**Kick-off: pole-top distribution cutout with a disconnect blade**

Our utility customers need a single-pole outdoor cutout for overhead lines that carries a disconnect blade in place of a fuse. Line crews use it to isolate a branch and leave a gap that can be seen from the ground. Plan for 30,000 a year and a works cost under $60.

**Ratings.** 27 kV maximum, 60 Hz, 300 A continuous, 12 kA momentary (asymmetrical rms) and 150 kV impulse, with type tests to IEEE C37.41. It doesn't interrupt load. Crews open it dead or with a portable loadbreak tool, whose anchor hangs on a 10 mm round bar and whose hook needs a ring of at least 25 mm bore.

**Insulation.** At least 430 mm of creepage from live metal to the mounting, and at least 250 mm of open gap.

**Handling.** One person works it from the ground with an insulated stick. Opening must take no more than 250 N at the ring, yet the blade must stay shut through a fault. The blade must lift out and hang back in by stick with the line live. A blade let fall freely must do no damage. The whole unit may weigh 10 kg at most, as it's carried up the pole.

**Interfaces.** It bolts to the level face of a NEMA type B crossarm bracket with one 1/2 in bolt. Each terminal takes one conductor, from No. 6 solid (4.1 mm) to 250 kcmil (14.6 mm), tightened with one spanner.

**Environment.** Sun, ice, salt and industrial dirt, -40 to +40 °C, for 30 years.

**Our means.** We're a line-hardware maker with press, machining, welding and assembly shops and a ceramics works. Regular suppliers do rubber and plastic moulding, pultrusion, sand, die and investment casting, forging, springs, heat treatment, plating and galvanising.

**Design reasoning**

## What the ratings and the stick ask for

Three loads matter:

- **Contact force.** The top contact must press hard enough for 300 A and hold through 12 kA, yet let go below 250 N at the ring. I aim for about 155 N along the blade.
- **Stick load.** With 250 N at the ring, 370 mm above the pivot, and the latch at 441 mm, the blade bends with 250 × 370 × 71 / 441 ≈ 15 N m.
- **Free fall.** A dropped blade brings an estimated 3 to 4 J and 2 kN to its stop.

## Keeping earth away from the blade

The insulator carries live metal at both ends and earthed metal in the middle. The blade stands 139 mm in front of its axis. The mounting insert enters from behind, so air must go round the 81 mm band to reach it.

| Choice | Alternative | Why it loses |
|---|---|---|
| Insert in the back of the insulator | Clamp band round the middle | Earth comes within about 83 mm of the blade, against 184 mm |
| Porcelain | Rubber sheds on a glass-fibre rod | Lighter, but the surface ages in sun and leakage current; the 10 kg limit leaves room for porcelain |
| Copper leaf with a steel coil | Copper leaf alone | 155 N × 70 mm on a 40 × 2.2 mm strip is about 340 MPa held for years, and copper relaxes |
| Same | Beryllium copper leaf alone | Would hold, but puts the dearest strip in the largest contact; the cost aim rules it out |
| Copper tube, 22 × 2.5 mm | Solid rod with the same copper, 14 mm | 15 N m gives 56 MPa, near soft copper's yield; the tube sees 22 MPa |
| Separate lower contact | Current through the pivots and a bronze hinge | Bronze conducts poorly, and the pivots' contact depends on dirt and seating |

Eight sheds, 110 mm across, stand on each side of the middle. At the shorter end their flanks give 444 mm of surface, and tips and roots bring it to about 500 mm. Solid porcelain between the cavities is 115 mm thick.

The insulator leans 20° outward while its flange stays level. A point 200 mm up the blade then lies about 100 mm outboard of the pivot, against 36 mm if upright, so gravity takes over once the latch opens.

## A latch that is also the contact

The blade ends in a dome of 14 mm radius. It seats 2.6 mm deep in the 18 mm rim of a socket pressed into the leaf, where the dome's slope is 40°. One joint thus latches and conducts. The coil is of 2.5 mm wire, 24 mm outside, with five active coils and 46 mm free length. Its rate is about 7 N/mm, so at 25.6 mm it gives about 140 N; the leaf adds the rest.

I estimate 120 to 200 N at the ring for friction of 0.15 to 0.45. Two horns of 10 mm rod steer the blade to within 1.7 mm of the middle and carry the loadbreak tool. The rod stops overtravel after 1 mm.

## A hinge the blade can leave

The 12 mm pivots lie in open pockets with an 11.2 mm throat. A flat leaves them 9.5 mm thick, and it lines up with the throat only within about 20° of hanging plumb. Ramps centre the trunnion as it's hung in.

Two fingers press on the trunnion's 40 mm cam, with an estimated 75 N each. Their plate bolts straight to the terminal strap, so the circuit doesn't depend on the hinge or the rivets, though the pivots may pass some current too.

At 190° a lug on the trunnion meets a steel bracket on the blade side of the copper strap. The lug is bevelled to send the blow along the bracket's leg.

## Terminals for thin and thick wire

Each clamp has two grooves: one for 4.1 to 10 mm, one for 9.8 to 14.6 mm. The keeper rocks on its free end. A square-necked bolt leaves one nut to turn.

## Materials and processes at 30,000 a year

Cost puts steel in most places where no current flows, and strip parts in progressive dies.

| Pieces | Material | Process and what it asks |
|---|---|---|
| Insulator | Porcelain | Turned and bored green, glazed, fired; cavities leave about 6 mm for firing scatter |
| Centre insert | Steel S355 | Forged, drilled, galvanised; draft and radii |
| End inserts | Steel C45 | Forged, quenched and tempered to a yield of about 640 MPa, galvanised |
| Cement | Sulphur and silica | Poured upright round flattened, dented spades |
| Hook bar, hood, stop bracket | Steel S235 | Stamped, galvanised; holes clear of bends |
| Hooks | Steel S235 | Bent rod, welded to the hook bar before galvanising |
| Contact leaf, terminal strap | Copper ETP | Stamped; silvered and tinned respectively |
| Lower contact | Beryllium copper | Stamped, silvered |
| Backup leaves | Stainless 301 | Stamped, passivated |
| Spring | Stainless 304 | Coiled |
| Hinge, trunnion, clamp jaws | Bronze CuAl10 | Investment cast; even walls, little machining; trunnion silvered, also so that it takes solder, and jaws tinned |
| Ferrule | Bronze CuSn12 | Investment cast, bored and tapped; it takes solder |
| Blade tube | Copper ETP | Sawn, drilled, pressed flat in the middle |
| Contact cap | Brass C360 | Turned, silvered |

M10 bolts and nuts, conical washers, copper rivets and coiled pins are bought.

## Building it round a jig

1. Set the three inserts in the porcelain and pour each cavity upright. The jig fixes the seats, whatever the porcelain's scatter.
2. Bolt hook bar, leaf, spring and hood to the top insert.
3. Rivet the lower contact and backup leaves to the hinge; bolt hinge, strap and stop bracket below.
4. Fit the clamps.
5. Solder trunnion, tube, ferrule and cap in a length jig, pin the two castings and gauge the blade's length.
6. Hang the blade, close it and open it.

## Check against the brief

| Target | Verdict |
|---|---|
| 300 A continuous | To be tested, like the other ratings, to IEEE C37.41. Tube 2 A/mm² (about 3.2 at its holes), leaf 3.4 (4.7 beside its bolt hole, 5.2 in its tail under the clamp); the lower contact reaches 6.9 at its finger tips and 8.3 where its tail enters the lap |
| 12 kA momentary, blade stays shut | To be tested |
| 150 kV impulse | Missed by estimate; the 184 mm air path round the band is the weak place, and at 0.5 to 0.75 kV/mm it holds only some 92 to 138 kV. The model still has the blade 139 mm in front of the insulator's axis. Before release the blade must stand further forward, by a distance to be worked out and proved by test; this adds weight and loads the lower insert's neck more. It leaves about 240 mm of air from the clamp bolts' ends to the mounting, good for some 120 to 180 kV, which the test must cover too |
| Creepage 430 mm | Met, about 500 mm |
| Open gap 250 mm | Met, about 320 mm in air from hinge bolt to hook bar; the open blade hangs below it, so the gap shows from the ground |
| Opening pull 250 N | To be tested; estimate 120 to 200 N |
| Blade out and in by stick | Met in geometry: 9.5 mm through 11.2 mm; handling to be tested |
| Free fall without damage | To be tested; the lower insert's neck is estimated at 580 MPa, so its C45 is tempered to a yield of about 640, above the usual 490; with the blade further forward the neck must be worked out again, and thickened if that yield no longer covers it |
| 10 kg | Met as drawn, 8.75 kg; to be checked again with the blade further forward |
| Type B bracket, 1/2 in bolt | Met: level flange, 14 mm hole |
| Loadbreak tool | Met: 10 mm horns, 30 mm ring bore |
| 4.1 to 14.6 mm conductors, one spanner | Met in size; keeper strength at full torque to be tested |
| 30 years outdoors | To be tested: ice on latch and hinge, salt where zinc touches copper, dirt on the porcelain, and the cemented joints from -40 to +40 °C |
| $60 | Not costed, which must be done for 30,000 a year before release; the copper leaf with steel coil, steel supports and stamped strip serve it |

These weak spots stay open:

- A blade 2 mm short drops the contact force to an estimated 93 N and narrows the latch's margin in a fault. Every soldered blade must therefore pass a length gauge, its limits set before release by test: the shortest blade must carry 300 A and stay shut at 12 kA, and the longest must open within 250 N.
- The copper leaf will relax somewhat, so the coil has to carry most of the force; how much the pair keeps after years of heat must be worked out.
- With the blade closed, the pivots are only 0.3 mm too wide for the throat; spring force and weight keep them down. The size limits of both castings must be set so that the pivots always stay wider than the throat, and the 12 kA test must show that they don't lift.
- The tube's flattened middle is weaker sideways than the round part; its stress under a slanting pull of the stick is still to be calculated.

design.py (build123d, millimetres) builds the pieces and their assembly, and ends with product, the parts list, where each made piece names the folder of its shop programs. Its other words: bodies: what moves as one, the first standing still; joins: how the copies of a body hold; joints: a tree, each at 0 in the pose drawn; holds_by: the pair that keeps a setting, or hand, or load; stops: copies that meet at the end of a range; followers: pushed along until they touch; springs: their two ends; order: each copy with the way it comes from, and how far; show: about six seconds of the product at work; stands: false if it is held, hung or bolted down; mounted: what a wall, door or bench holds; in_place: wound, tied or threaded where it sits; limbs: a latch, tab or flap that bends as part of its piece; yearly: how many are made in a year; spec: the ratings, loads, sizes and flows of such a product; turn: leaves its place by turning; tools: tool points with their payload. Part 1 of 2:

FILE: design.py
"""Porcelain distribution cutout, 27 kV, with a 300 A disconnect blade."""
from math import cos, degrees, radians, sin, sqrt, tan

from build123d import *


def step(point, length, angle):
    """The point that lies length further on, at angle above +x."""
    return point[0] + length * cos(radians(angle)), point[1] + length * sin(radians(angle))


# Layout: z along the insulator from its middle, x toward the blade
LEAN, HEIGHT = 20, 289.5
HANG, SWING = 150, 190  # the open blade hangs plumb, and swings on to its stop
BOLT_X, BLADE_X = 51, 139
TOP_SEAT, LOW_SEAT = 216, -202  # set by the cementing jig, whatever the porcelain's scatter
PIVOT_X, PIVOT_Z = 103, -246
BOLT_D, BOLT_HOLE, SQUARE_HOLE, WASHER_D, WASHER_BORE, WASHER_T = 10, 11, 11.2, 23, 10.5, 2.5
TOP_BOLT_L, CLAMP_BOLT_L, HINGE_BOLT_L, NECK_L, THREAD_L = 30, 50, 40, 4, 26
PEG_D, PEG_H, PEG_HOLE, PEG_DEPTH, PEG_POINT = 5, 2.5, 5.5, 3.5, 1.65
PEGS = [(7.5, -9.5), (7.5, 9.5)]  # from each main bolt; they keep the contact head and the hinge from slewing

# Insulator
SHED_D, SHED_PITCH, SHED_FIRST, SHEDS, SHED_TIP, SHED_ROOT = 110, 17.5, 48, 8, 6.5, 11
BAND_D, BAND_L, NECK_D = 81, 60, 62
TOP_D, TOP_END, TOP_NOTCH, LOW_D, LOW_END, LOW_NOTCH = 70, 218, 29, 79, -213, 35
CORE_D = 52
CAVITY_D, CENTRE_D, CENTRE_FLOOR = 28, 32, 14
CAVITY_FLOOR, NOTCH_FLOOR = 70, 16  # each end has about 6 of room either way for the porcelain's scatter

# Inserts and cement
ROD_D, ROD_BEND, ROD_FLAT_L, ROD_REACH = 16, 18, 28, 66
ROD_FLAT_T, ROD_FLAT_W, ROD_TAPER = 8, 31, 19
ROD_DEPTH, CEMENT_TOP = 62, 16.5
ROD_SPADE, ARM_SPADE, SPADE_TAPER = (23, 11), (26, 14), 16  # width and thickness of the buried ends
DENT_R, DENT_DEPTH, DENT_PITCH = 8, 1.5, 12
TOP_ROD, LOW_ROD = TOP_SEAT - ROD_D / 2, LOW_SEAT + ROD_D / 2
ARM_Z, ARM_D, ARM_ROUND, ARM_KNEE = 7, 20, -44, -66
ARM_END, CEMENT_FACE = 10, -36
FLANGE_L, FLANGE_W, FLANGE_T = 43, 32, 9
MOUNT_HOLE, MOUNT_AT = 14, 25  # for the 1/2 in bolt of a NEMA type B crossarm bracket
FLANGE = Pos(ARM_KNEE, 0, 0) * Rot(0, -LEAN, 0)

# Blade
TUBE_D, TUBE_L, TUBE_Z = 22, 378, -226
TUBE_WALL, SEAT_D, SEAT_LEAD = 2.5, 22.15, 0.7  # a slip fit for solder
FLAT_W, FLAT_T, FLAT_L, FLAT_MID, FLAT_TAPER, PANEL_W = 30, 8, 108, 272, 20, 21
FLAT_HOLE, FLAT_HOLE_PITCH = 12, 66
SLEEVE_D, PIN_D, CAST_R = 30, 5, 0.8
FERRULE_L, FERRULE_SEAT, FERRULE_PIN = 40, 24, 11
FERRULE_Z = TUBE_Z + TUBE_L - FERRULE_SEAT
RING_AT, RING_BORE, RING_ROD = (50, -4.5), 30, 7
CAP_D, CAP_GRIP, CAP_H, CROWN_D = 27, 20, 30, 22
CROWN_R, CROWN_FLAT = 14, 8.5  # a flat-topped dome, which seats all round in the socket's rim at any tilt of the leaf
CROWN_TOP = sqrt(CROWN_R**2 - (CROWN_FLAT / 2) ** 2)
CROWN_H = CROWN_TOP - sqrt(CROWN_R**2 - (CROWN_D / 2) ** 2)
STUD_D, STUD_PITCH, STUD_L, RELIEF_D, RELIEF_L = 12, 1.5, 17, 9.8, 3
CAP_Z = FERRULE_Z + FERRULE_L
# Radius and height, from the stud's tip to the crown
CAP_OUTLINE = [(STUD_D / 2 - 1.2, -STUD_L), (STUD_D / 2, 1.2 - STUD_L), (STUD_D / 2, -RELIEF_L), (RELIEF_D / 2, -RELIEF_L), (RELIEF_D / 2, 0),
               (CAP_D / 2 - 1, 0), (CAP_D / 2, 1), (CAP_D / 2, CAP_GRIP - 1), (CAP_D / 2 - 1, CAP_GRIP), (CROWN_D / 2, CAP_GRIP),
               (CROWN_D / 2, CAP_H - CROWN_H)]

# Trunnion and hinge, from the pivot
OFFSET = BLADE_X - PIVOT_X
SLEEVE_LOW, SLEEVE_TOP, TRUNNION_PIN = 8, 46, 31
TRUNNION_SEAT = SLEEVE_TOP + PIVOT_Z - TUBE_Z
TUBE_PINS = [PIVOT_Z + TRUNNION_PIN - TUBE_Z, FERRULE_Z + FERRULE_PIN - TUBE_Z]
TUBE_HOLES = [(z, PIN_D) for z in TUBE_PINS] + [(FLAT_MID + s * FLAT_HOLE_PITCH / 2, FLAT_HOLE) for s in (-1, 1)]
PIVOT_D, POCKET_D, THROAT = 12, 12.6, 11.2
CAM_BACK, CAM_TOP, CAM_LEAD, ARCH_W, ARCH_TOP = -27.5, 15.5, 2.5, 20, 4
WEB_T, WEB_BACK, WEB_TOP, EYE_AT, EYE_D = 8, -22.5, 41, (-7.5, 25.5), 22
HUB_R, CAM_W, DRAIN_D = 7, 40, 17
PIVOT_FLAT = 3.5  # runs out to the pivots' ends
WEB_OUTLINE = [(WEB_BACK, 9), (2, 1), (14, 16), (OFFSET - 10, 12), (OFFSET - 10, WEB_TOP), (WEB_BACK, WEB_TOP)]
LUG_L, LUG_W, LUG_T, RIM_Z, RIM_T = 28, 13, 6, 38.3, 4.5
LUG_BEVEL = 20  # aims a falling blade's blow along the stop bracket's leg
HINGE_W, HINGE_BACK, CHEEK_T, BRIDGE_T, GAP_W = 62, -66, 5, 10, 22
HINGE_TOP = LOW_SEAT - PIVOT_Z
BRIDGE_Z, BRIDGE_BACK, BRIDGE_FRONT = HINGE_TOP - BRIDGE_T, -45, -31
POCKET_BACK, POCKET_LIP = -POCKET_D / 2, THROAT - POCKET_D / 2
CHEEK_OUTLINE = [(HINGE_BACK, HINGE_TOP), (HINGE_BACK, BRIDGE_Z), (BRIDGE_BACK, BRIDGE_Z), (-32, 29), (-11, -11.5), (1, -16.5), (2, -20), (14, -20),
                 (16.5, 31), (12, 31), (11, 19), (POCKET_LIP, 11), (POCKET_LIP, 0), (POCKET_BACK, 0), (POCKET_BACK, 28), (-2, 34), (-2, HINGE_TOP)]
CHEEK_RIB, CHEEK_RIB_W, CHEEK_RIB_H = [(-29, 28.5), (-9.2, -9.8), (11.9, -18.5), (14.2, 28.5)], 3, 2
TOE_AT, TOE_L, TOE_T, TOE_Y, KNOB_X, RIDGE_X = (8, -17.9), 11.6, 4, 17.5, -7, -43
PIP_AT, PIP_R = (-16.5, 13), 1.5
GUIDE_X, GUIDE_Z, GUIDE_GAP = (8, 13.5), (20, 29), CAM_W + 1.6
RIVET_X, RIVET_PITCH, RIVET_Y, RIVET_D, RIVET_HOLE = -21, 12, 17, 4, 4.1
RIVETS = [(RIVET_X + i * RIVET_PITCH / 2, j * RIVET_Y) for j in (1, -1) for i in (1, -1)]

# Lower contact and its backup leaves: from the bolt hole in the underside of the hinge's bridge
CONTACT_T, CONTACT_R, CONTACT_SLANT, CONTACT_LAND = 1.2, 2.4, 7, 6
FINGER_BACK, FINGER_TIP, FINGER_FRONT, FINGER_ROOT, FORK_X, FORK_W = 8, 26, 44, -6, 27, 16
BACKUP_W, BACKUP_T, BACKUP_L, BACKUP_R = 26, 0.5, 27, CONTACT_R + CONTACT_T
RIVET_GRIP = BRIDGE_T + BACKUP_T + CONTACT_T
CONTACT_HEEL = (24.4, -BACKUP_T - CONTACT_T / 2)
CONTACT_KNEE = step(CONTACT_HEEL, (CONTACT_HEEL[0] - (CAM_W + CONTACT_T) / 2) / sin(radians(CONTACT_SLANT)), -90 - CONTACT_SLANT)
FINGER_LINE = [CONTACT_HEEL, CONTACT_KNEE, step(CONTACT_KNEE, CONTACT_LAND, -90)]
CONTACT_SECTION = [(-y, z) for y, z in reversed(FINGER_LINE)] + FINGER_LINE
BACKUP_HEEL = (CONTACT_HEEL[0] + (CONTACT_T + BACKUP_T) / 2 * tan(radians(45 + CONTACT_SLANT / 2)), -BACKUP_T / 2)
BACKUP_LINE = [(FORK_W / 2, BACKUP_HEEL[1]), BACKUP_HEEL, step(BACKUP_HEEL, BACKUP_L, -90 - CONTACT_SLANT)]

# Upper contact: middle lines from the bolt hole in the top insert's face
SPRING_X = BLADE_X - BOLT_X
BAR_W, BAR_T, BAR_R, BAR_KNEE, BAR_X, BAR_SLOPE = 32, 5, 6, 18, 57.5, 33
BAR_LINE = [(-14, BAR_T / 2), (BAR_KNEE, BAR_T / 2), (BAR_X, BAR_T / 2 - (BAR_X - BAR_KNEE) * tan(radians(BAR_SLOPE))), (BAR_X, -79)]
HOOK_D, HOOK_Z, HOOK_RISE, HOOK_BACK, HOOK_ARM, HOOK_TIP, HOOK_CHAMFER = 10, 141, 8, 10, 26, 6, 2.5
CORNER_R, CORNER_ANGLE, HORN_R, HORN_ANGLE, HORN_SPLAY = 15, 77, 23, 104, 18
HOOK_X = BOLT_X + BAR_X + (BAR_T + HOOK_D) / 2
STOP_GAP = 1  # lets the socket centre the cap before the ferrule meets the hook rod
OVERTRAVEL = round(degrees(STOP_GAP / (HOOK_Z - PIVOT_Z)), 3)
LEAF_W, LEAF_T, LEAF_R, LEAF_SLOPE, LIP_L, LIP_ANGLE, LIP_R = 40, 2.2, 4, 30, 18, 50, 10
LEAF_NECK = (14, 28)  # heights between which the tail narrows to the hood's tab
LEAF_FLEX, LEAF_PEG_D, LEAF_PEG_H = 17.5, 4.7, 1
SOCKET_D, SOCKET_H = 12, 3
LATCH_DEPTH = CROWN_TOP - sqrt(CROWN_R**2 - (SOCKET_D / 2 + SOCKET_H) ** 2)
LEAF_DROP, LEAF_LIFT = 3.2, 3.5  # degrees: 4 mm down to the hook bar, and up over the cap of a blade 2 mm long
HOOD_T, HOOD_R, HOOD_DEPTH, HOOD_REAR, HOOD_FRONT, HOOD_NOSE_R = 2.5, 2, 12, -17, 110, 6
HOOD_W = LEAF_W + 2 * (HOOD_T + HOOD_R)
DIMPLE_D, DIMPLE_H, KEY_X, KEY_H = 10, 3, 12.5, 1.2
TAB_W, TAB_X, TAB_TOP, TOP_CLAMP, EDGE_R = 26, -21, 50, 35.5, 3
HOOD_TOP = BAR_T + LEAF_T + HOOD_T
HOOD_LINE = [(TAB_X - HOOD_T / 2, TAB_TOP), (TAB_X - HOOD_T / 2, HOOD_TOP - HOOD_T / 2), (HOOD_FRONT, HOOD_TOP - HOOD_T / 2)]
HOOD_SECTION = [(side * (HOOD_W - HOOD_T) / 2, HOOD_TOP - drop) for side, drop in ((-1, HOOD_DEPTH), (-1, HOOD_T / 2), (1, HOOD_T / 2), (1, HOOD_DEPTH))]
LEAF_LOW = CAP_Z + CAP_H - LATCH_DEPTH - TOP_SEAT
TAIL_X, LEAF_ROOT = TAB_X - HOOD_T - LEAF_T / 2, (19.5, BAR_T + LEAF_T / 2)
LEAF_KNEE = step(LEAF_ROOT, (BAR_T - LEAF_LOW) / sin(radians(LEAF_SLOPE)), -LEAF_SLOPE)
LIP_ROOT = (109, LEAF_KNEE[1])
LEAF_LINE = [(TAIL_X, TAB_TOP), (TAIL_X, LEAF_ROOT[1]), LEAF_ROOT, LEAF_KNEE, LIP_ROOT, step(LIP_ROOT, LIP_L, LIP_ANGLE)]
SPRING_D, SPRING_WIRE, SPRING_L = 24, 2.5, BAR_T - LEAF_LOW
SPRING_Z = TOP_SEAT + LEAF_LOW + LEAF_T

# Terminals: middle lines of the copper strap and its steel stop bracket, from the bolt hole under the lower contact
STRAP_W, STRAP_T, STRAP_R, STOP_T, STOP_X, LOW_CLAMP = 30, 3, 4, 4, -18, -25
STRAP_Z, STRAP_X, STOP_KNEE = LOW_SEAT - RIVET_GRIP, STOP_X - (STOP_T + STRAP_T) / 2, (STOP_X, -48)
STRAP_LINE = [(20, -STRAP_T / 2), (STRAP_X, -STRAP_T / 2), (STRAP_X, -46)]
STOP_LINE = [(16, -STRAP_T - STOP_T / 2), (STOP_X, -STRAP_T - STOP_T / 2), STOP_KNEE, step(STOP_KNEE, 12, -45)]
STOP_TIP = Vector(*step(STOP_LINE[-1], STOP_T / 2, -135)) + (BOLT_X - PIVOT_X, STRAP_Z - PIVOT_Z)
LUG_X, LUG_Z, _ = STOP_TIP.rotate(Axis.Z, SWING)
SLOT_L, SLOT_W, SLOT_DROP = 8, 4, 13
JAW_W, JAW_TOP, JAW_LOW, BODY_T, KEEPER_T, FOOT_L, FOOT_T = 26, 16, -22, 9, 11, 9, 2.5  # plain, full jaws for the largest conductor
KEEPER_HOLE = 15  # widens to this, so that the keeper can rock 11 degrees on either end
KEEPER_OUTLINE = [(0, JAW_TOP), (0, JAW_LOW + 0.2), (8, JAW_LOW + 2), (KEEPER_T, -WASHER_D / 2), (KEEPER_T, WASHER_D / 2), (6, JAW_TOP)]
BODY_OUTLINE = [(0, JAW_TOP), (0, JAW_LOW), (-FOOT_L, JAW_LOW), (-FOOT_L, JAW_LOW - FOOT_T), (BODY_T, JAW_LOW - FOOT_T), (BODY_T, JAW_TOP)]
GROOVES = [(-13.3, 7.3, 4.8), (10, 5, 1.8)]  # place, radius, depth: 9.8 mm to 250 kcmil, and No. 6 solid to 10 mm


def strip(line, thickness, radius, width, last_radius=None):
    """Bent strip along a middle line in XZ."""
    radii = [radius] * (len(line) - 3) + [last_radius or radius]
    with BuildPart() as part:
        with BuildSketch(Plane.XZ):
            with BuildLine():
                FilletPolyline(*line, radius=[r + thickness / 2 for r in radii])
            trace(line_width=thickness)
        extrude(amount=width / 2, both=True)
    return part.part


def end_corners(part, end, thickness):
    """The two short edges at one end of a strip."""
    return [e for e in part.edges() if abs(e.length - thickness) < 0.01 and (Vector(e.center().X, e.center().Z) - Vector(end)).length < 0.01]


def inside_corners(part):
    """The sharp hollow edges of a casting."""
    def hollow(edge):
        normals = [face.normal_at(edge @ 0.5) for face in part.faces() if edge in face.edges()]
        a, b = normals[0], normals[-1]
        return a.dot(b) < 0.95 and part.part.is_inside(edge @ 0.5 + (a - b).normalized() * 0.05)

    return part.edges().filter_by(hollow)


def oval(plane, width, thickness):
    """A round or flattened section in four edges, so that one lofts to the other without a twist."""
    r = thickness / 2
    x, y = (width / 2 - r, r) if width > thickness else step((0, 0), r, 30)
    with BuildSketch(plane) as section:
        with BuildLine():
            for s in (1, -1):
                ThreePointArc((s * x, -s * y), (s * width / 2, 0), (s * x, s * y))
                if width > thickness:
                    Line((s * x, s * y), (-s * x, s * y))
                else:
                    ThreePointArc((s * x, s * y), (0, s * r), (-s * x, s * y))
        make_face()
    return section.sketch.face()


def rounds(x, d):
    """Two round sections, from which a loft leaves the rod without a crease."""
    return [oval(Plane.YZ.offset(x + lead), d, d) for lead in (0, 1)]


def spade(d, section, length):
    """The buried end of an insert, along +x: flattened against turning in its cement, corrugated against pulling out."""
    width, thickness = section
    flat = oval(Plane.YZ.offset(SPADE_TAPER), width, thickness)
    with BuildPart() as part:
        loft([*rounds(0, d), flat])
        extrude(flat, length - SPADE_TAPER, dir=(1, 0, 0))
        fillet(part.faces().sort_by(Axis.X)[-1].edges(), thickness / 2 - 0.5)
        with BuildSketch(Plane.XZ), Locations((SPADE_TAPER + DENT_PITCH, 0)):
            with GridLocations(DENT_PITCH, thickness + 2 * (DENT_R - DENT_DEPTH), 2, 2):
                Circle(DENT_R)
        extrude(amount=width, both=True, mode=Mode.SUBTRACT)
    return part.part


def make_insulator():
    def half(end_d, end):
        rows = [(BAND_D / 2, BAND_L / 2, 6), (NECK_D / 2, BAND_L / 2 + 3, 3)]
        for k in range(SHEDS):
            z = SHED_FIRST + k * SHED_PITCH
            rows += [((CORE_D if k else NECK_D) / 2, z - SHED_ROOT / 2, 3), (SHED_D / 2, z - SHED_TIP / 2, 3.3), (SHED_D / 2, z + SHED_TIP / 2, 3.3)]
            rows += [(CORE_D / 2, z + SHED_ROOT / 2, 3) if k < SHEDS - 1 else (end_d / 2 + 1, z + SHED_ROOT / 2, 4)]
        return rows + [(end_d / 2, end, 7)]

    rows = [(r, -z, edge) for r, z, edge in reversed(half(LOW_D, -LOW_END))] + half(TOP_D, TOP_END)
    with BuildPart() as part:
        with BuildSketch(Plane.YZ):
            with BuildLine():
                FilletPolyline((0, LOW_END), *[(r, z) for r, z, _ in rows], (0, TOP_END), radius=[edge for *_, edge in rows])
                Line((0, LOW_END), (0, TOP_END))
            make_face()
        revolve(axis=Axis.Z)
        for z, out, width in ((TOP_ROD, 1, TOP_NOTCH), (LOW_ROD, -1, LOW_NOTCH)):
            # Notch by which the insert leaves, and its cavity
            with BuildPart(mode=Mode.PRIVATE) as notch:
                with Locations((SHED_D - width / 2, 0, z + out * (SHED_D - NOTCH_FLOOR))):
                    Box(2 * SHED_D, width, 2 * SHED_D)
                fillet(notch.edges(), width / 2 - 0.5)
            add(notch.part, mode=Mode.SUBTRACT)
            fillet(part.edges(Select.NEW), 2)
            with BuildSketch(Plane.XY.offset(z - out * CAVITY_FLOOR)):
                Circle(CAVITY_D / 2)
            extrude(amount=out * 2 * CAVITY_FLOOR, mode=Mode.SUBTRACT)
        with BuildSketch(Plane.YZ.offset(CENTRE_FLOOR)), Locations((0, ARM_Z)):
            Circle(CENTRE_D / 2)
        extrude(amount=-BAND_D, mode=Mode.SUBTRACT)
    return part.part


def make_end_insert(drilled=True):
    flat_from = ROD_REACH - ROD_FLAT_L
    flat = oval(Plane.YZ.shift_origin((0, 0, (ROD_D - ROD_FLAT_T) / 2)).offset(flat_from), ROD_FLAT_W, ROD_FLAT_T)
    down = Pos(0, 0, -ROD_BEND) * Rot(0, 90, 0)
    with BuildPart() as part:
        with BuildLine(Plane.XZ):
            bend = RadiusArc((0, -ROD_BEND), (ROD_BEND, 0), ROD_BEND)
            Line(bend @ 1, (flat_from - ROD_TAPER, 0))
        sweep(down * oval(Plane.YZ, ROD_D, ROD_D))
        add(down * spade(ROD_D, ROD_SPADE, ROD_DEPTH - ROD_BEND))
        loft([*rounds(flat_from - ROD_TAPER, ROD_D), flat])
        extrude(flat, ROD_FLAT_L, dir=(1, 0, 0))
        fillet(part.faces().sort_by(Axis.X)[-1].edges(), ROD_FLAT_T / 2 - 0.5)
        if drilled:
            with Locations((BOLT_X, 0, ROD_D / 2)):
                Hole(BOLT_HOLE / 2)
                with Locations(*PEGS):
                    Hole(PEG_HOLE / 2, PEG_DEPTH)
                    with Locations((0, 0, -PEG_DEPTH)):
                        Cone(0, PEG_HOLE / 2, PEG_POINT, align=(Align.CENTER, Align.CENTER, Align.MAX), mode=Mode.SUBTRACT)
    return part.part


def make_end_cement():
    with BuildPart() as part:
        with BuildSketch(Plane.XY.offset(-CAVITY_FLOOR)):
            Circle(CAVITY_D / 2)
        extrude(amount=CAVITY_FLOOR - CEMENT_TOP)
        add(make_end_insert(), mode=Mode.SUBTRACT)
    return part.part


def make_centre_insert(drilled=True):
    flat = oval(Plane.YZ.offset(ARM_KNEE), FLANGE_W, FLANGE_T / cos(radians(LEAN)))
    rod = oval(Plane.YZ.offset(ARM_ROUND), ARM_D, ARM_D)
    with BuildPart() as part:
        add(Pos(CEMENT_FACE, 0, 0) * spade(ARM_D, ARM_SPADE, ARM_END - CEMENT_FACE))
        extrude(rod, CEMENT_FACE - ARM_ROUND, dir=(1, 0, 0))
        loft([rod, flat])
        extrude(flat, FLANGE_L, dir=-FLANGE.x_axis.direction)
        fillet(part.faces().sort_by(Axis.X)[0].edges(), 4)
        if drilled:
            with Locations(FLANGE * Pos(-MOUNT_AT, 0, 0)):
                Hole(MOUNT_HOLE / 2)
    return part.part


def make_centre_cement():
    with BuildPart() as part:
        with BuildSketch(Plane.YZ.offset(CEMENT_FACE)):
            Circle(CENTRE_D / 2)
        extrude(amount=CENTRE_FLOOR - CEMENT_FACE)
        add(make_centre_insert(), mode=Mode.SUBTRACT)
    return part.part


def make_hook_bar():
    with BuildPart() as part:
        add(strip(BAR_LINE, BAR_T, BAR_R, BAR_W))
        fillet(end_corners(part, BAR_LINE[0], BAR_T) + end_corners(part, BAR_LINE[-1], BAR_T), EDGE_R)
        # Half-sheared pegs enter the insert; their pits take the leaf's pegs
        for z, mode in ((0, Mode.ADD), (BAR_T, Mode.SUBTRACT)):
            with Locations((0, 0, z - PEG_H / 2)), Locations(*PEGS):
                Cylinder(PEG_D / 2, PEG_H, mode=mode)
        Hole(BOLT_HOLE / 2)
    return part.part


def hook_path():
    """From the middle of the rod to the tip of one horn."""
    with BuildLine() as path:
        back = Line((0, 0), (0, HOOK_BACK / 2))
        corner = JernArc(back @ 1, back % 1, CORNER_R, -CORNER_ANGLE)
        ahead = corner % 1
        arm = Line(corner @ 1, corner @ 1 + ahead * HOOK_ARM)
        up = Vector(0, 0, 1).rotate(Axis((0, 0, 0), ahead), -HORN_SPLAY)
        reach, rise = step((0, HORN_R), HORN_R, HORN_ANGLE - 90)
        horn = TangentArc(arm @ 1, arm @ 1 + ahead * reach + up * rise, tangent=ahead)
        Line(horn @ 1, horn @ 1 + (horn % 1) * HOOK_TIP)
    return path.line


def make_hooks():
    """One rod, bent to two horns that guide the blade in and carry the loadbreak tool."""
    with BuildPart() as part:
        with BuildLine():
            add(hook_path())
        with BuildSketch(Plane.XZ):
            Circle(HOOK_D / 2)
        sweep()
        chamfer(part.faces().filter_by(GeomType.PLANE).sort_by(Axis.Z)[-1].edges(), HOOK_CHAMFER)
        mirror(about=Plane.XZ)
    return part.part


def make_contact_leaf():
    """Terminal pad, latch and contact in one hard-rolled strip; with its spring it presses on the cap with 155 N."""
    side = [(LEAF_W / 2, -TAB_TOP), (LEAF_W / 2, LEAF_NECK[0]), (TAB_W / 2, LEAF_NECK[1]), (TAB_W / 2, TAB_TOP)]
    with BuildPart() as part:
        add(strip(LEAF_LINE, LEAF_T, LEAF_R, LEAF_W, LIP_R))
        with BuildSketch(Plane.YZ) as outline:
            Polygon(*side, *[(-y, z) for y, z in reversed(side)], align=None)
            fillet(outline.vertices().sort_by(Axis.Y)[2:-2], EDGE_R)
        extrude(amount=2 * HOOD_FRONT, both=True, mode=Mode.INTERSECT)
        fillet(end_corners(part, LEAF_LINE[0], LEAF_T) + end_corners(part, LEAF_LINE[-1], LEAF_T), EDGE_R)
        # The socket latches the cap below and centres the spring above
        for z, mode in ((LEAF_LOW + LEAF_T, Mode.ADD), (LEAF_LOW, Mode.SUBTRACT)):
            with Locations((SPRING_X, 0, z + SOCKET_H / 2)):
                Cone(SOCKET_D / 2 + SOCKET_H, SOCKET_D / 2, SOCKET_H, mode=mode)
        for z, mode in ((BAR_T, Mode.ADD), (BAR_T + LEAF_T, Mode.SUBTRACT)):
            with Locations((0, 0, z - LEAF_PEG_H / 2)), Locations(*PEGS):
                Cylinder(LEAF_PEG_D / 2, LEAF_PEG_H, mode=mode)
        Hole(BOLT_HOLE / 2)
        with Locations((KEY_X, 0)):
            Hole(PEG_HOLE / 2)
        with Locations((TAIL_X, 0, TOP_CLAMP)):
            Box(2 * LEAF_T, SQUARE_HOLE, SQUARE_HOLE, mode=Mode.SUBTRACT)
        with BuildSketch(Plane.YZ.offset(TAIL_X)), Locations((0, TOP_CLAMP - SLOT_DROP)):
            SlotOverall(SLOT_L, SLOT_W)
        extrude(amount=LEAF_T, both=True, mode=Mode.SUBTRACT)
    return part.part


def make_hood():
    under = HOOD_TOP - HOOD_T
    with BuildPart() as part:
        with BuildSketch(Plane.YZ.offset(HOOD_REAR)):
            with BuildLine():
                FilletPolyline(*HOOD_SECTION, radius=HOOD_R + HOOD_T / 2)
            trace(line_width=HOOD_T)
        extrude(amount=HOOD_FRONT - HOOD_REAR, dir=(1, 0, 0))
        for end, radius in ((-1, HOOD_NOSE_R), (0, EDGE_R)):
            fillet(part.edges().filter_by(Axis.Y).group_by(Axis.Z)[0].group_by(Axis.X)[end], radius)
        add(strip(HOOD_LINE, HOOD_T, HOOD_R, TAB_W))
        fillet(end_corners(part, HOOD_LINE[0], HOOD_T), EDGE_R)
        # Dimple that centres the spring
        for z, mode in ((under, Mode.ADD), (HOOD_TOP, Mode.SUBTRACT)):
            with Locations((SPRING_X, 0, z - DIMPLE_H / 2)):
                Cone(DIMPLE_D / 2, DIMPLE_D / 2 + DIMPLE_H, DIMPLE_H, mode=mode)
            # Half-sheared peg that keys the leaf
            with Locations((KEY_X, 0, z - KEY_H / 2)):
                Cylinder(PEG_D / 2, KEY_H, mode=mode)
        Hole(BOLT_HOLE / 2)
        with Locations((HOOD_LINE[0][0], 0, TOP_CLAMP)):
            Box(2 * HOOD_T, SQUARE_HOLE, SQUARE_HOLE, mode=Mode.SUBTRACT)
    return part.part


def make_spring():
    with BuildPart() as part:
        with BuildSketch():
            Circle(SPRING_D / 2)
            Circle(SPRING_D / 2 - SPRING_WIRE, mode=Mode.SUBTRACT)
        extrude(amount=SPRING_L)
    return part.part


def terminal(line, thickness):
    with BuildPart() as part:
        add(strip(line, thickness, STRAP_R, STRAP_W))
        fillet(end_corners(part, line[0], thickness) + end_corners(part, line[-1], thickness), EDGE_R)
        x, z = line[1]
        with Locations((0, 0, z), (x, 0, LOW_CLAMP)):
            Box(SQUARE_HOLE, SQUARE_HOLE, SQUARE_HOLE, mode=Mode.SUBTRACT)
        with BuildSketch(Plane.YZ.offset(x)), Locations((0, LOW_CLAMP - SLOT_DROP)):
            SlotOverall(SLOT_L, SLOT_W)
        extrude(amount=thickness, both=True, mode=Mode.SUBTRACT)
    return part.part


def make_terminal_strap():
    return terminal(STRAP_LINE, STRAP_T)


def make_stop_bracket():
    """Backs the lower terminal as the hood's tab backs the upper one; its foot stops the open blade."""
    return terminal(STOP_LINE, STOP_T)


def jaw(outline):
    """A parallel-groove jaw; its face is x = 0 and its back lies toward +x."""
    with BuildPart() as part:
        with BuildSketch(Plane.XZ) as side:
            Polygon(*outline, align=None)
            fillet([v for v in side.vertices() if abs(v.X) > 1], 1.2)
        extrude(amount=JAW_W / 2, both=True)
        fillet(part.faces().filter_by(Axis.Y).edges(), CAST_R)
        for z, r, depth in GROOVES:
            with Locations((depth - r, 0, z)):
                Cylinder(r, JAW_W, rotation=(90, 0, 0), mode=Mode.SUBTRACT)
        with Locations(Rot(0, 90, 0)):
            Hole(BOLT_HOLE / 2)
    return part.part


def make_clamp_body():
    """Its foot keeps the keeper's grooves in line with its own."""
    with BuildPart() as part:
        add(jaw(BODY_OUTLINE))
        # Tang that keeps the clamp from turning on its terminal
        with BuildSketch(Plane.YZ.offset(BODY_T)), Locations((0, -SLOT_DROP)):
            SlotOverall(SLOT_L - 0.6, SLOT_W - 0.6)
        extrude(amount=2)
    return part.part


def make_clamp_keeper():
    with BuildPart() as part:
        add(jaw(KEEPER_OUTLINE))
        with Locations((KEEPER_T / 2, 0, 0)):
            Cone(BOLT_HOLE / 2, KEEPER_HOLE / 2, KEEPER_T, rotation=(0, 90, 0), mode=Mode.SUBTRACT)
    return part.part


def make_hinge(drilled=True):
    top, side = HINGE_TOP, HINGE_W / 2
    with BuildPart() as part:
        with BuildSketch(Plane.XZ) as cheek:
            Polygon(*CHEEK_OUTLINE, align=None)
            fillet([v for v in cheek.vertices() if abs(v.Y) > 1 and v.X > HINGE_BACK], 2)
            Circle(POCKET_D / 2, mode=Mode.SUBTRACT)
        extrude(amount=side, both=True)
        # Arch of bridge and cheeks
        with BuildSketch(Plane.YZ):
            RectangleRounded(HINGE_W, 2 * top, 10)
            RectangleRounded(HINGE_W - 2 * CHEEK_T, 2 * BRIDGE_Z, 3, mode=Mode.SUBTRACT)
        extrude(amount=70, both=True, mode=Mode.INTERSECT)
        # Pad on which the bolt clamps the lower contact, level with the backup leaves' feet
        with Locations((HINGE_BACK, 0, BRIDGE_Z)):
            Box(RIVET_X - BACKUP_W / 2 - 1 - HINGE_BACK, STRAP_W + 10, 2 * BACKUP_T, align=(Align.MIN, Align.CENTER, Align.CENTER))
        # Tongue for the bolt, gap for the trunnion
        with BuildSketch():
            Polygon((20, -side), (20, side), (BRIDGE_BACK, side), (HINGE_BACK, 14), (HINGE_BACK, -14), (BRIDGE_BACK, -side), align=None)
            RectangleRounded(-2 * BRIDGE_FRONT, GAP_W, 3, mode=Mode.SUBTRACT)
        extrude(amount=50, both=True, mode=Mode.INTERSECT)
        # Toes that catch the cam if the blade is forced past its stop
        with BuildSketch(Plane.XZ.offset(TOE_Y), Plane.XZ.offset(CHEEK_T - side)), Locations(TOE_AT):
            RectangleRounded(TOE_L, TOE_T, 1)
        extrude(amount=side - CHEEK_T - TOE_Y)
        # Ramps inside the lips steer the cam to the middle as the blade is hung in
        with BuildPart():
            with BuildSketch(Plane.YZ.offset(GUIDE_X[0])):
                Polygon((GUIDE_GAP / 2, TOE_AT[1]), (side - CHEEK_T, TOE_AT[1]), (side - CHEEK_T, GUIDE_Z[1]), (GUIDE_GAP / 2, GUIDE_Z[0]), align=None)
                mirror(about=Plane.YZ)
            extrude(amount=GUIDE_X[1] - GUIDE_X[0], dir=(1, 0, 0))
            extrude(cheek.sketch, side, both=True, mode=Mode.INTERSECT)
        # Ribs down the cheeks and up the pocket lips
        with BuildSketch(Plane.XZ.offset(side), Plane.XZ.offset(-side - CHEEK_RIB_H)):
            with BuildLine():
                FilletPolyline(*CHEEK_RIB, radius=6)
            trace(line_width=CHEEK_RIB_W)
        extrude(amount=CHEEK_RIB_H, dir=(0, -1, 0))
        # A pip on each cheek, and knobs on the tips of the two arms
        with Locations((PIP_AT[0], 0, PIP_AT[1])), GridLocations(0, HINGE_W - PIP_R, 1, 2):
            Sphere(PIP_R)
        with Locations((KNOB_X, 0, top)), GridLocations(0, 2 * RIVET_Y, 1, 2):
            Sphere(2.9)
        # Ridges beside the insert's flat above, and beside the strap and its bracket below
        with Locations((RIDGE_X, 0, top)), GridLocations(0, ROD_FLAT_W + 4.6, 1, 2):
            Box(14, 3, 5)
        fillet(part.edges(Select.NEW), 0.6)
        with Locations((BOLT_X - PIVOT_X, 0, BRIDGE_Z)), GridLocations(0, STRAP_W + 3.6, 1, 2):
            Box(13, 3, 15)
        with Locations((BOLT_X - PIVOT_X, 0, top)):
            Hole(BOLT_HOLE / 2)
            with Locations(*PEGS):
                Cylinder(PEG_D / 2, 2 * PEG_H)
        if drilled:
            with Locations(*[(x, y, top) for x, y in RIVETS]):
                Hole(RIVET_HOLE / 2, BRIDGE_T)
    return part.part


def make_lower_contact():
    """Two fingers on one plate, whose tail is bolted straight onto the terminal strap: hinge, rivets and backup leaves are not in the circuit."""
    low = FINGER_LINE[-1][1]
    with BuildPart() as part:
        with BuildSketch(Plane.YZ):
            with BuildLine():
                FilletPolyline(*CONTACT_SECTION, radius=CONTACT_R + CONTACT_T / 2)
            trace(line_width=CONTACT_T)
        extrude(amount=FINGER_FRONT, dir=(1, 0, 0))
        with BuildSketch(Plane.XZ) as side:
            Polygon((FINGER_BACK, 0), (FINGER_BACK, FINGER_ROOT), (FINGER_TIP, low), (FINGER_FRONT, low), (FINGER_FRONT, 0), align=None)
            fillet(side.vertices().group_by(Axis.Y)[0], EDGE_R)
        extrude(amount=HINGE_W, both=True, mode=Mode.INTERSECT)
        with BuildSketch(Plane.XY.offset(-BACKUP_T)):
            RectangleRounded(STRAP_W, STRAP_W, EDGE_R)
        extrude(amount=-CONTACT_T)
        fillet([e for e in part.edges(Select.NEW).filter_by(Axis.Z) if abs(e.center().X - FINGER_BACK) < 0.01], 1)
        # Fork for the trunnion's web
        with BuildSketch(), Locations((FINGER_FRONT, 0)):
            RectangleRounded(2 * (FINGER_FRONT - FORK_X), FORK_W, EDGE_R)
        extrude(amount=FINGER_ROOT, mode=Mode.SUBTRACT)
        Hole(BOLT_HOLE / 2)
        with Locations((PIVOT_X - BOLT_X, 0)), Locations(*RIVETS):
            Hole(RIVET_HOLE / 2)
    return part.part


def make_backup_leaf():
    with BuildPart() as part:
        add(strip(BACKUP_LINE, BACKUP_T, BACKUP_R, BACKUP_W))
        fillet(end_corners(part, BACKUP_LINE[0], BACKUP_T) + end_corners(part, BACKUP_LINE[-1], BACKUP_T), EDGE_R)
        with Locations((RIVET_Y, 0)), GridLocations(0, RIVET_PITCH, 1, 2):
            Hole(RIVET_HOLE / 2)
    return part.part


def make_trunnion(stock=0):
    with BuildPart() as part:
        # Cam, chamfered to spread the lower contact's fingers
        with BuildSketch(Plane.XZ) as cam:
            Polygon(step((0, 0), HUB_R, 73), (CAM_BACK, CAM_TOP), (CAM_BACK, -HUB_R), (0, -HUB_R), align=None)
            fillet(cam.vertices().group_by(Axis.X)[0], 3)
            Circle(HUB_R)
        extrude(amount=CAM_W / 2, both=True)
        chamfer(part.faces().filter_by(Axis.Y).edges(), CAM_LEAD)
        # Web with the lifting eye
        with BuildSketch(Plane.XZ) as web:
            Polygon(*WEB_OUTLINE, align=None)
            fillet([v for v in web.vertices() if 0 < v.X < 20], 6)
            with Locations(EYE_AT):
                Circle(EYE_D / 2, mode=Mode.SUBTRACT)
        extrude(amount=WEB_T / 2, both=True)
        # Top flange, and the lug that stops the open blade on the bracket's foot and so presses the pivots home
        flange = (CAM_BACK, RIM_Z + RIM_T, OFFSET - CAM_BACK, GAP_W - 2, Plane.XY.offset(RIM_Z))
        lug = (OFFSET, LUG_Z + LUG_T, LUG_L, LUG_W, Plane(Pos(LUG_X, 0, LUG_Z) * Rot(0, -LUG_BEVEL, 0)))
        for x, z, length, width, underside in (flange, lug):
            with BuildPart() as plate:
                with Locations((x, 0, z)):
                    Box(length, width, 3 * LUG_T, align=(Align.MIN, Align.CENTER, Align.MAX))
                fillet(plate.edges().filter_by(Axis.Z), 4)
                fillet(plate.faces().sort_by(Axis.Z)[-1].edges(), 1.5)
                split(bisect_by=underside)
        with BuildPart() as sleeve:
            with Locations((OFFSET, 0, (SLEEVE_LOW + SLEEVE_TOP) / 2)):
                Cylinder(SLEEVE_D / 2, SLEEVE_TOP - SLEEVE_LOW)
            fillet(sleeve.edges().filter_by(GeomType.CIRCLE), 2)
        fillet(inside_corners(part), CAST_R)
        # The pivots' flats pass the pockets' throats only when the blade hangs open
        with BuildSketch(Plane.XZ):
            Circle(PIVOT_D / 2)
            with PolarLocations(PIVOT_FLAT + PIVOT_D / 2, 1, HANG):
                Rectangle(PIVOT_D, PIVOT_D, mode=Mode.SUBTRACT)
        extrude(amount=HINGE_W / 2 + CHEEK_RIB_H, both=True)
        # Collars that centre it between the cheeks
        with BuildPart() as collars:
            Cylinder(HUB_R, HINGE_W - 2 * CHEEK_T - 1, rotation=(90, 0, 0))
            chamfer(collars.edges().filter_by(GeomType.CIRCLE), 0.5)
        # Arch between the two legs
        with BuildSketch(Plane.YZ), Locations((0, ARCH_TOP)):
            RectangleRounded(ARCH_W, 22, 4, align=(Align.CENTER, Align.MAX))
        extrude(amount=30, both=True, mode=Mode.SUBTRACT)
        with Locations((OFFSET, 0, SLEEVE_TOP)):
            CounterBoreHole(DRAIN_D / 2, SEAT_D / 2 - stock, TRUNNION_SEAT - stock)
            CounterSinkHole(DRAIN_D / 2, SEAT_D / 2 + SEAT_LEAD, TRUNNION_SEAT / 2, 60)
        if not stock:
            with Locations((OFFSET, 0, TRUNNION_PIN)):
                Cylinder(PIN_D / 2, SLEEVE_D + 2, rotation=(90, 0, 0), mode=Mode.SUBTRACT)
    return part.part


def make_blade_tube():
    bore = TUBE_D - 2 * TUBE_WALL
    with BuildPart() as part:
        extrude(oval(Plane.XY.offset(FLAT_MID), FLAT_W, FLAT_T), FLAT_L / 2, both=True)
        for way, end in ((-1, 0), (1, TUBE_L)):
            shut = Plane.XY.offset(FLAT_MID + way * FLAT_L / 2)
            full = shut.offset(way * FLAT_TAPER)
            for d, flat, mode in ((TUBE_D, (FLAT_W, FLAT_T), Mode.ADD), (bore, (FLAT_W - 2 * TUBE_WALL, FLAT_T - 2 * TUBE_WALL), Mode.SUBTRACT)):
                loft([oval(shut, *flat), oval(full, d, d)], mode=mode)
                extrude(oval(full, d, d), abs(end - full.origin.Z), dir=(0, 0, way), mode=mode)
        # The middle is pressed shut, and the two folds stay round
        bead = FLAT_T / 2 - TUBE_WALL
        for face in (Plane.XZ, -Plane.XZ):
            with BuildSketch(face.shift_origin((0, 0, FLAT_MID)).offset(FLAT_T / 2)):
                RectangleRounded(PANEL_W, FLAT_L - 3, 5)
            extrude(amount=-bead, taper=45, mode=Mode.SUBTRACT)
        with Locations((0, 0, FLAT_MID)), GridLocations(FLAT_W - FLAT_T, 0, 2, 1):
            Cylinder(bead - 0.1, FLAT_L + 2, mode=Mode.SUBTRACT)
        for z, d in TUBE_HOLES:
            with Locations(Pos(0, 0, z) * Rot(90, 0, 0)):
                Hole(d / 2)
    return part.part


def make_ferrule(stock=0):
    with BuildPart() as part:
        # Sleeve with a bead at each end
        with BuildSketch(Plane.YZ):
            Rectangle(SLEEVE_D / 2 - 1, FERRULE_L, align=Align.MIN)
            with Locations((SLEEVE_D / 2 - 1, FERRULE_L / 2)):
                Rectangle(2, FERRULE_L - 4)
                with GridLocations(0, FERRULE_L - 5, 1, 2):
                    RectangleRounded(3.6, 5, 1.4)
        revolve(axis=Axis.Z)
        # Pad that meets the hook rod and stops overtravel
        with BuildSketch(Plane.XY.offset(7)), Locations((HOOK_X + HOOK_D / 2 - BLADE_X + STOP_GAP, 0)):
            RectangleRounded(12, HOOK_BACK + 4, 2, align=(Align.MIN, Align.CENTER))
        extrude(amount=FERRULE_L - 7)
        # Web, its rib and the pull ring
        ring_r = (RING_BORE + RING_ROD) / 2
        rib = [(10, FERRULE_L - 5), (19, FERRULE_L - 6), step(RING_AT, ring_r, 128)]
        with BuildSketch(Plane.XZ):
            Polygon((10, 3), (22, 3), step(RING_AT, ring_r, 180), RING_AT, *reversed(rib), align=None)
            with Locations(RING_AT):
                Circle(ring_r, mode=Mode.SUBTRACT)
        extrude(amount=2, both=True)
        with BuildLine(Plane.XZ) as edge:
            FilletPolyline(*rib, radius=6)
        with BuildSketch(edge.wire() ^ 0):
            Circle(3.2)
        sweep()
        with Locations((RING_AT[0], 0, RING_AT[1])):
            Torus(ring_r, RING_ROD / 2, rotation=(90, 0, 0))
        fillet(inside_corners(part), CAST_R)
        with Locations(Rot(180, 0, 0)):
            CounterSinkHole(SEAT_D / 2 - stock, SEAT_D / 2 + SEAT_LEAD, FERRULE_SEAT - stock, 60)
        if not stock:
            Hole(STUD_D / 2)
            with Locations(Pos(0, 0, FERRULE_PIN) * Rot(90, 0, 0)):
                Hole(PIN_D / 2)
    return part.part


def make_contact_cap():
    # The grip is knurled and drawn plain
    with BuildPart() as part:
        with BuildSketch(Plane.XZ):
            with BuildLine():
                outline = Polyline((CROWN_FLAT / 2, CAP_H), (0, CAP_H), (0, -STUD_L), *CAP_OUTLINE)
                RadiusArc(outline @ 0, outline @ 1, CROWN_R)
            make_face()
        revolve(axis=Axis.Z)
    return part.part


def hexagon(height):
    """An M10 head or nut, 16 across flats."""
    with BuildPart() as part:
        Cylinder(9.3, height, align=(Align.CENTER, Align.CENTER, Align.MIN))
        chamfer(part.edges().filter_by(GeomType.CIRCLE), 1.2)
        with BuildSketch():
            RegularPolygon(8, 6, major_radius=False)
        extrude(amount=height, mode=Mode.INTERSECT)
    return part.part


def make_hex_bolt():
    with BuildPart() as part:
        add(hexagon(6.4))
        Cylinder(BOLT_D / 2, TOP_BOLT_L, align=(Align.CENTER, Align.CENTER, Align.MAX))
        chamfer(part.edges().sort_by(Axis.Z)[0], 0.6)
    return part.part


def make_nut():
    with BuildPart() as part:
        add(hexagon(8.4))
        Hole(BOLT_D / 2)
    return part.part


def make_carriage_bolt(length):
    with BuildPart() as part:
        with BuildSketch(Plane.XZ):
            with BuildLine():
                Polyline((0, 5), (0, -length), (BOLT_D / 2 - 1, -length), (BOLT_D / 2, 1 - length), (BOLT_D / 2, 0), (10.5, 0), (10.5, 1))
                TangentArc((0, 5), (10.5, 1), tangent=(1, 0))
            make_face()
        revolve(axis=Axis.Z)
        with BuildSketch():
            RectangleRounded(10.4, 10.4, 1.5)
        extrude(amount=-NECK_L)
    return part.part


def make_lock_washer():
    # A conical washer, drawn flat as it is when tight
    with BuildPart() as part:
        with BuildSketch():
            Circle(WASHER_D / 2)
            Circle(WASHER_BORE / 2, mode=Mode.SUBTRACT)
        extrude(amount=WASHER_T)
    return part.part


def make_cross_pin():
    # The coil is drawn as a plain tube
    with BuildPart() as part:
        Cylinder(PIN_D / 2, SLEEVE_D)
        chamfer(part.edges().filter_by(GeomType.CIRCLE), 0.4)
        Hole(PIN_D / 2 - 1)
    return part.part


def make_rivet():
    with BuildPart() as part:
        with BuildSketch(Plane.XZ):
            with BuildLine():
                r, h = 0.875 * RIVET_D, 0.6 * RIVET_D
                Polyline((r, 0), (RIVET_D / 2, 0), (RIVET_D / 2, -RIVET_GRIP), (r, -RIVET_GRIP))
                TangentArc((0, h), (r, 0), tangent=(1, 0))
                TangentArc((0, -RIVET_GRIP - h), (r, -RIVET_GRIP), tangent=(1, 0))
                Line((0, h), (0, -RIVET_GRIP - h))
            make_face()
        revolve(axis=Axis.Z)
    return part.part

# Places in the product, which leans so that its mounting flange is level
POSE = Pos(0, 0, HEIGHT) * Rot(0, LEAN, 0)
FLIP = Rot(180, 0, 0)
ARM = POSE * Pos(0, 0, ARM_Z)
ENDS = [POSE * Pos(0, 0, TOP_ROD), POSE * Pos(0, 0, LOW_ROD) * FLIP]
TOP = POSE * Pos(BOLT_X, 0, TOP_SEAT)
STRAP = POSE * Pos(BOLT_X, 0, STRAP_Z)
PIVOT = POSE * Pos(PIVOT_X, 0, PIVOT_Z)
BACKUPS = [PIVOT * Pos(RIVET_X, 0, BRIDGE_Z) * Rot(0, 0, turn) for turn in (90, -90)]
HEADS = [TOP * Pos(TAB_X, 0, TOP_CLAMP), STRAP * Pos(STOP_X + STOP_T / 2, 0, LOW_CLAMP)]
CLAMPS = [head * Pos(-pad - BODY_T, 0, 0) for head, pad in zip(HEADS, (HOOD_T + LEAF_T, STOP_T + STRAP_T))]
WASHERS = [end * Pos(BOLT_X, 0, ROD_D / 2 - ROD_FLAT_T) * FLIP for end in ENDS] + [clamp * Pos(-KEEPER_T, 0, 0) * Rot(0, -90, 0) for clamp in CLAMPS]

if __name__ == "__main__":
    end_insert, end_cement, backup = make_end_insert(), make_end_cement(), make_backup_leaf()
    body, keeper, clamp_bolt = make_clamp_body(), make_clamp_keeper(), make_carriage_bolt(CLAMP_BOLT_L)
    washer, nut, rivet, pin = make_lock_washer(), make_nut(), make_rivet(), make_cross_pin()
    assembly = Compound(children=[
        POSE * make_insulator(),  # Insulator-1
        ARM * make_centre_insert(),  # Centre insert-1
        ARM * make_centre_cement(),  # Centre cement-1
        *[place * end_insert for place in ENDS],  # End insert
        *[place * end_cement for place in ENDS],  # End cement
        TOP * make_hook_bar(),  # Hook bar-1
        POSE * Pos(HOOK_X, 0, HOOK_Z) * Rot(0, -HOOK_RISE, 0) * make_hooks(),  # Hooks-1
        TOP * make_contact_leaf(),  # Contact leaf-1
        POSE * Pos(BLADE_X, 0, SPRING_Z) * make_spring(),  # Spring-1
        TOP * make_hood(),  # Hood-1
        TOP * Pos(0, 0, HOOD_TOP) * make_hex_bolt(),  # Top bolt-1
        PIVOT * make_hinge(),  # Hinge-1
        POSE * Pos(BOLT_X, 0, LOW_SEAT - BRIDGE_T) * make_lower_contact(),  # Lower contact-1
        *[place * backup for place in BACKUPS],  # Backup leaf
        *[PIVOT * Pos(x, y, HINGE_TOP) * rivet for x, y in RIVETS],  # Rivet
        STRAP * make_terminal_strap(),  # Terminal strap-1
        STRAP * make_stop_bracket(),  # Stop bracket-1
        STRAP * Pos(0, 0, -STRAP_T - STOP_T) * FLIP * make_carriage_bolt(HINGE_BOLT_L),  # Hinge bolt-1
        *[place * body for place in CLAMPS],  # Clamp body
        *[place * Rot(0, 0, 180) * keeper for place in CLAMPS],  # Clamp keeper
        *[place * Rot(0, 90, 0) * clamp_bolt for place in HEADS],  # Clamp bolt
        *[place * washer for place in WASHERS],  # Lock washer
        *[place * Pos(0, 0, WASHER_T) * nut for place in WASHERS],  # Nut
        PIVOT * make_trunnion(),  # Trunnion-1
        POSE * Pos(BLADE_X, 0, TUBE_Z) * make_blade_tube(),  # Blade tube-1
        POSE * Pos(BLADE_X, 0, FERRULE_Z) * make_ferrule(),  # Ferrule-1
        POSE * Pos(BLADE_X, 0, CAP_Z) * make_contact_cap(),  # Contact cap-1
        *[POSE * Pos(BLADE_X, 0, TUBE_Z + z) * Rot(90, 0, 0) * pin for z in TUBE_PINS],  # Cross pin
    ])


def at(x, z, frame=POSE):
    return list((frame * Pos(x, 0, z)).position)


def way(x, z):
    return list(Vector(x, 0, z).rotate(Axis.Y, LEAN))


def put(copies, source, travel):
    return {"put": copies.split(", "), "from": source, "travel": travel}


def made(name, material, finish, **more):
    return {name: {"folder": name.lower().replace(" ", "_"), "material": material, "finish": finish, **more}}


def carriage_bolt(length):
    return {"bought": f"cup head square neck bolt ISO 8678 M10x{length}, galvanised", "material": "steel", "finish": "zinc steel",
            "threads": [{"male": True, "d": BOLT_D, "pitch": 1.5, "from": [0, 0, min(-NECK_L - 2, THREAD_L - length)], "to": [0, 0, -length]}]}


def stud_thread(male, start, end):
    return [{"male": male, "d": STUD_D, "pitch": STUD_PITCH, "from": [0, 0, start], "to": [0, 0, end]}]


UP, DOWN, FRONT, BACK, SIDE = way(0, 1), way(0, -1), way(1, 0), way(-1, 0), [0, -1, 0]
STEEL, INSERT_STEEL, BRONZE, COPPER = "mild steel S235", "structural steel S355", "bronze CuAl10", "copper ETP"

product = {
    "name": "Distribution cutout with disconnect blade, 27 kV 300 A",
    "yearly": 30000,
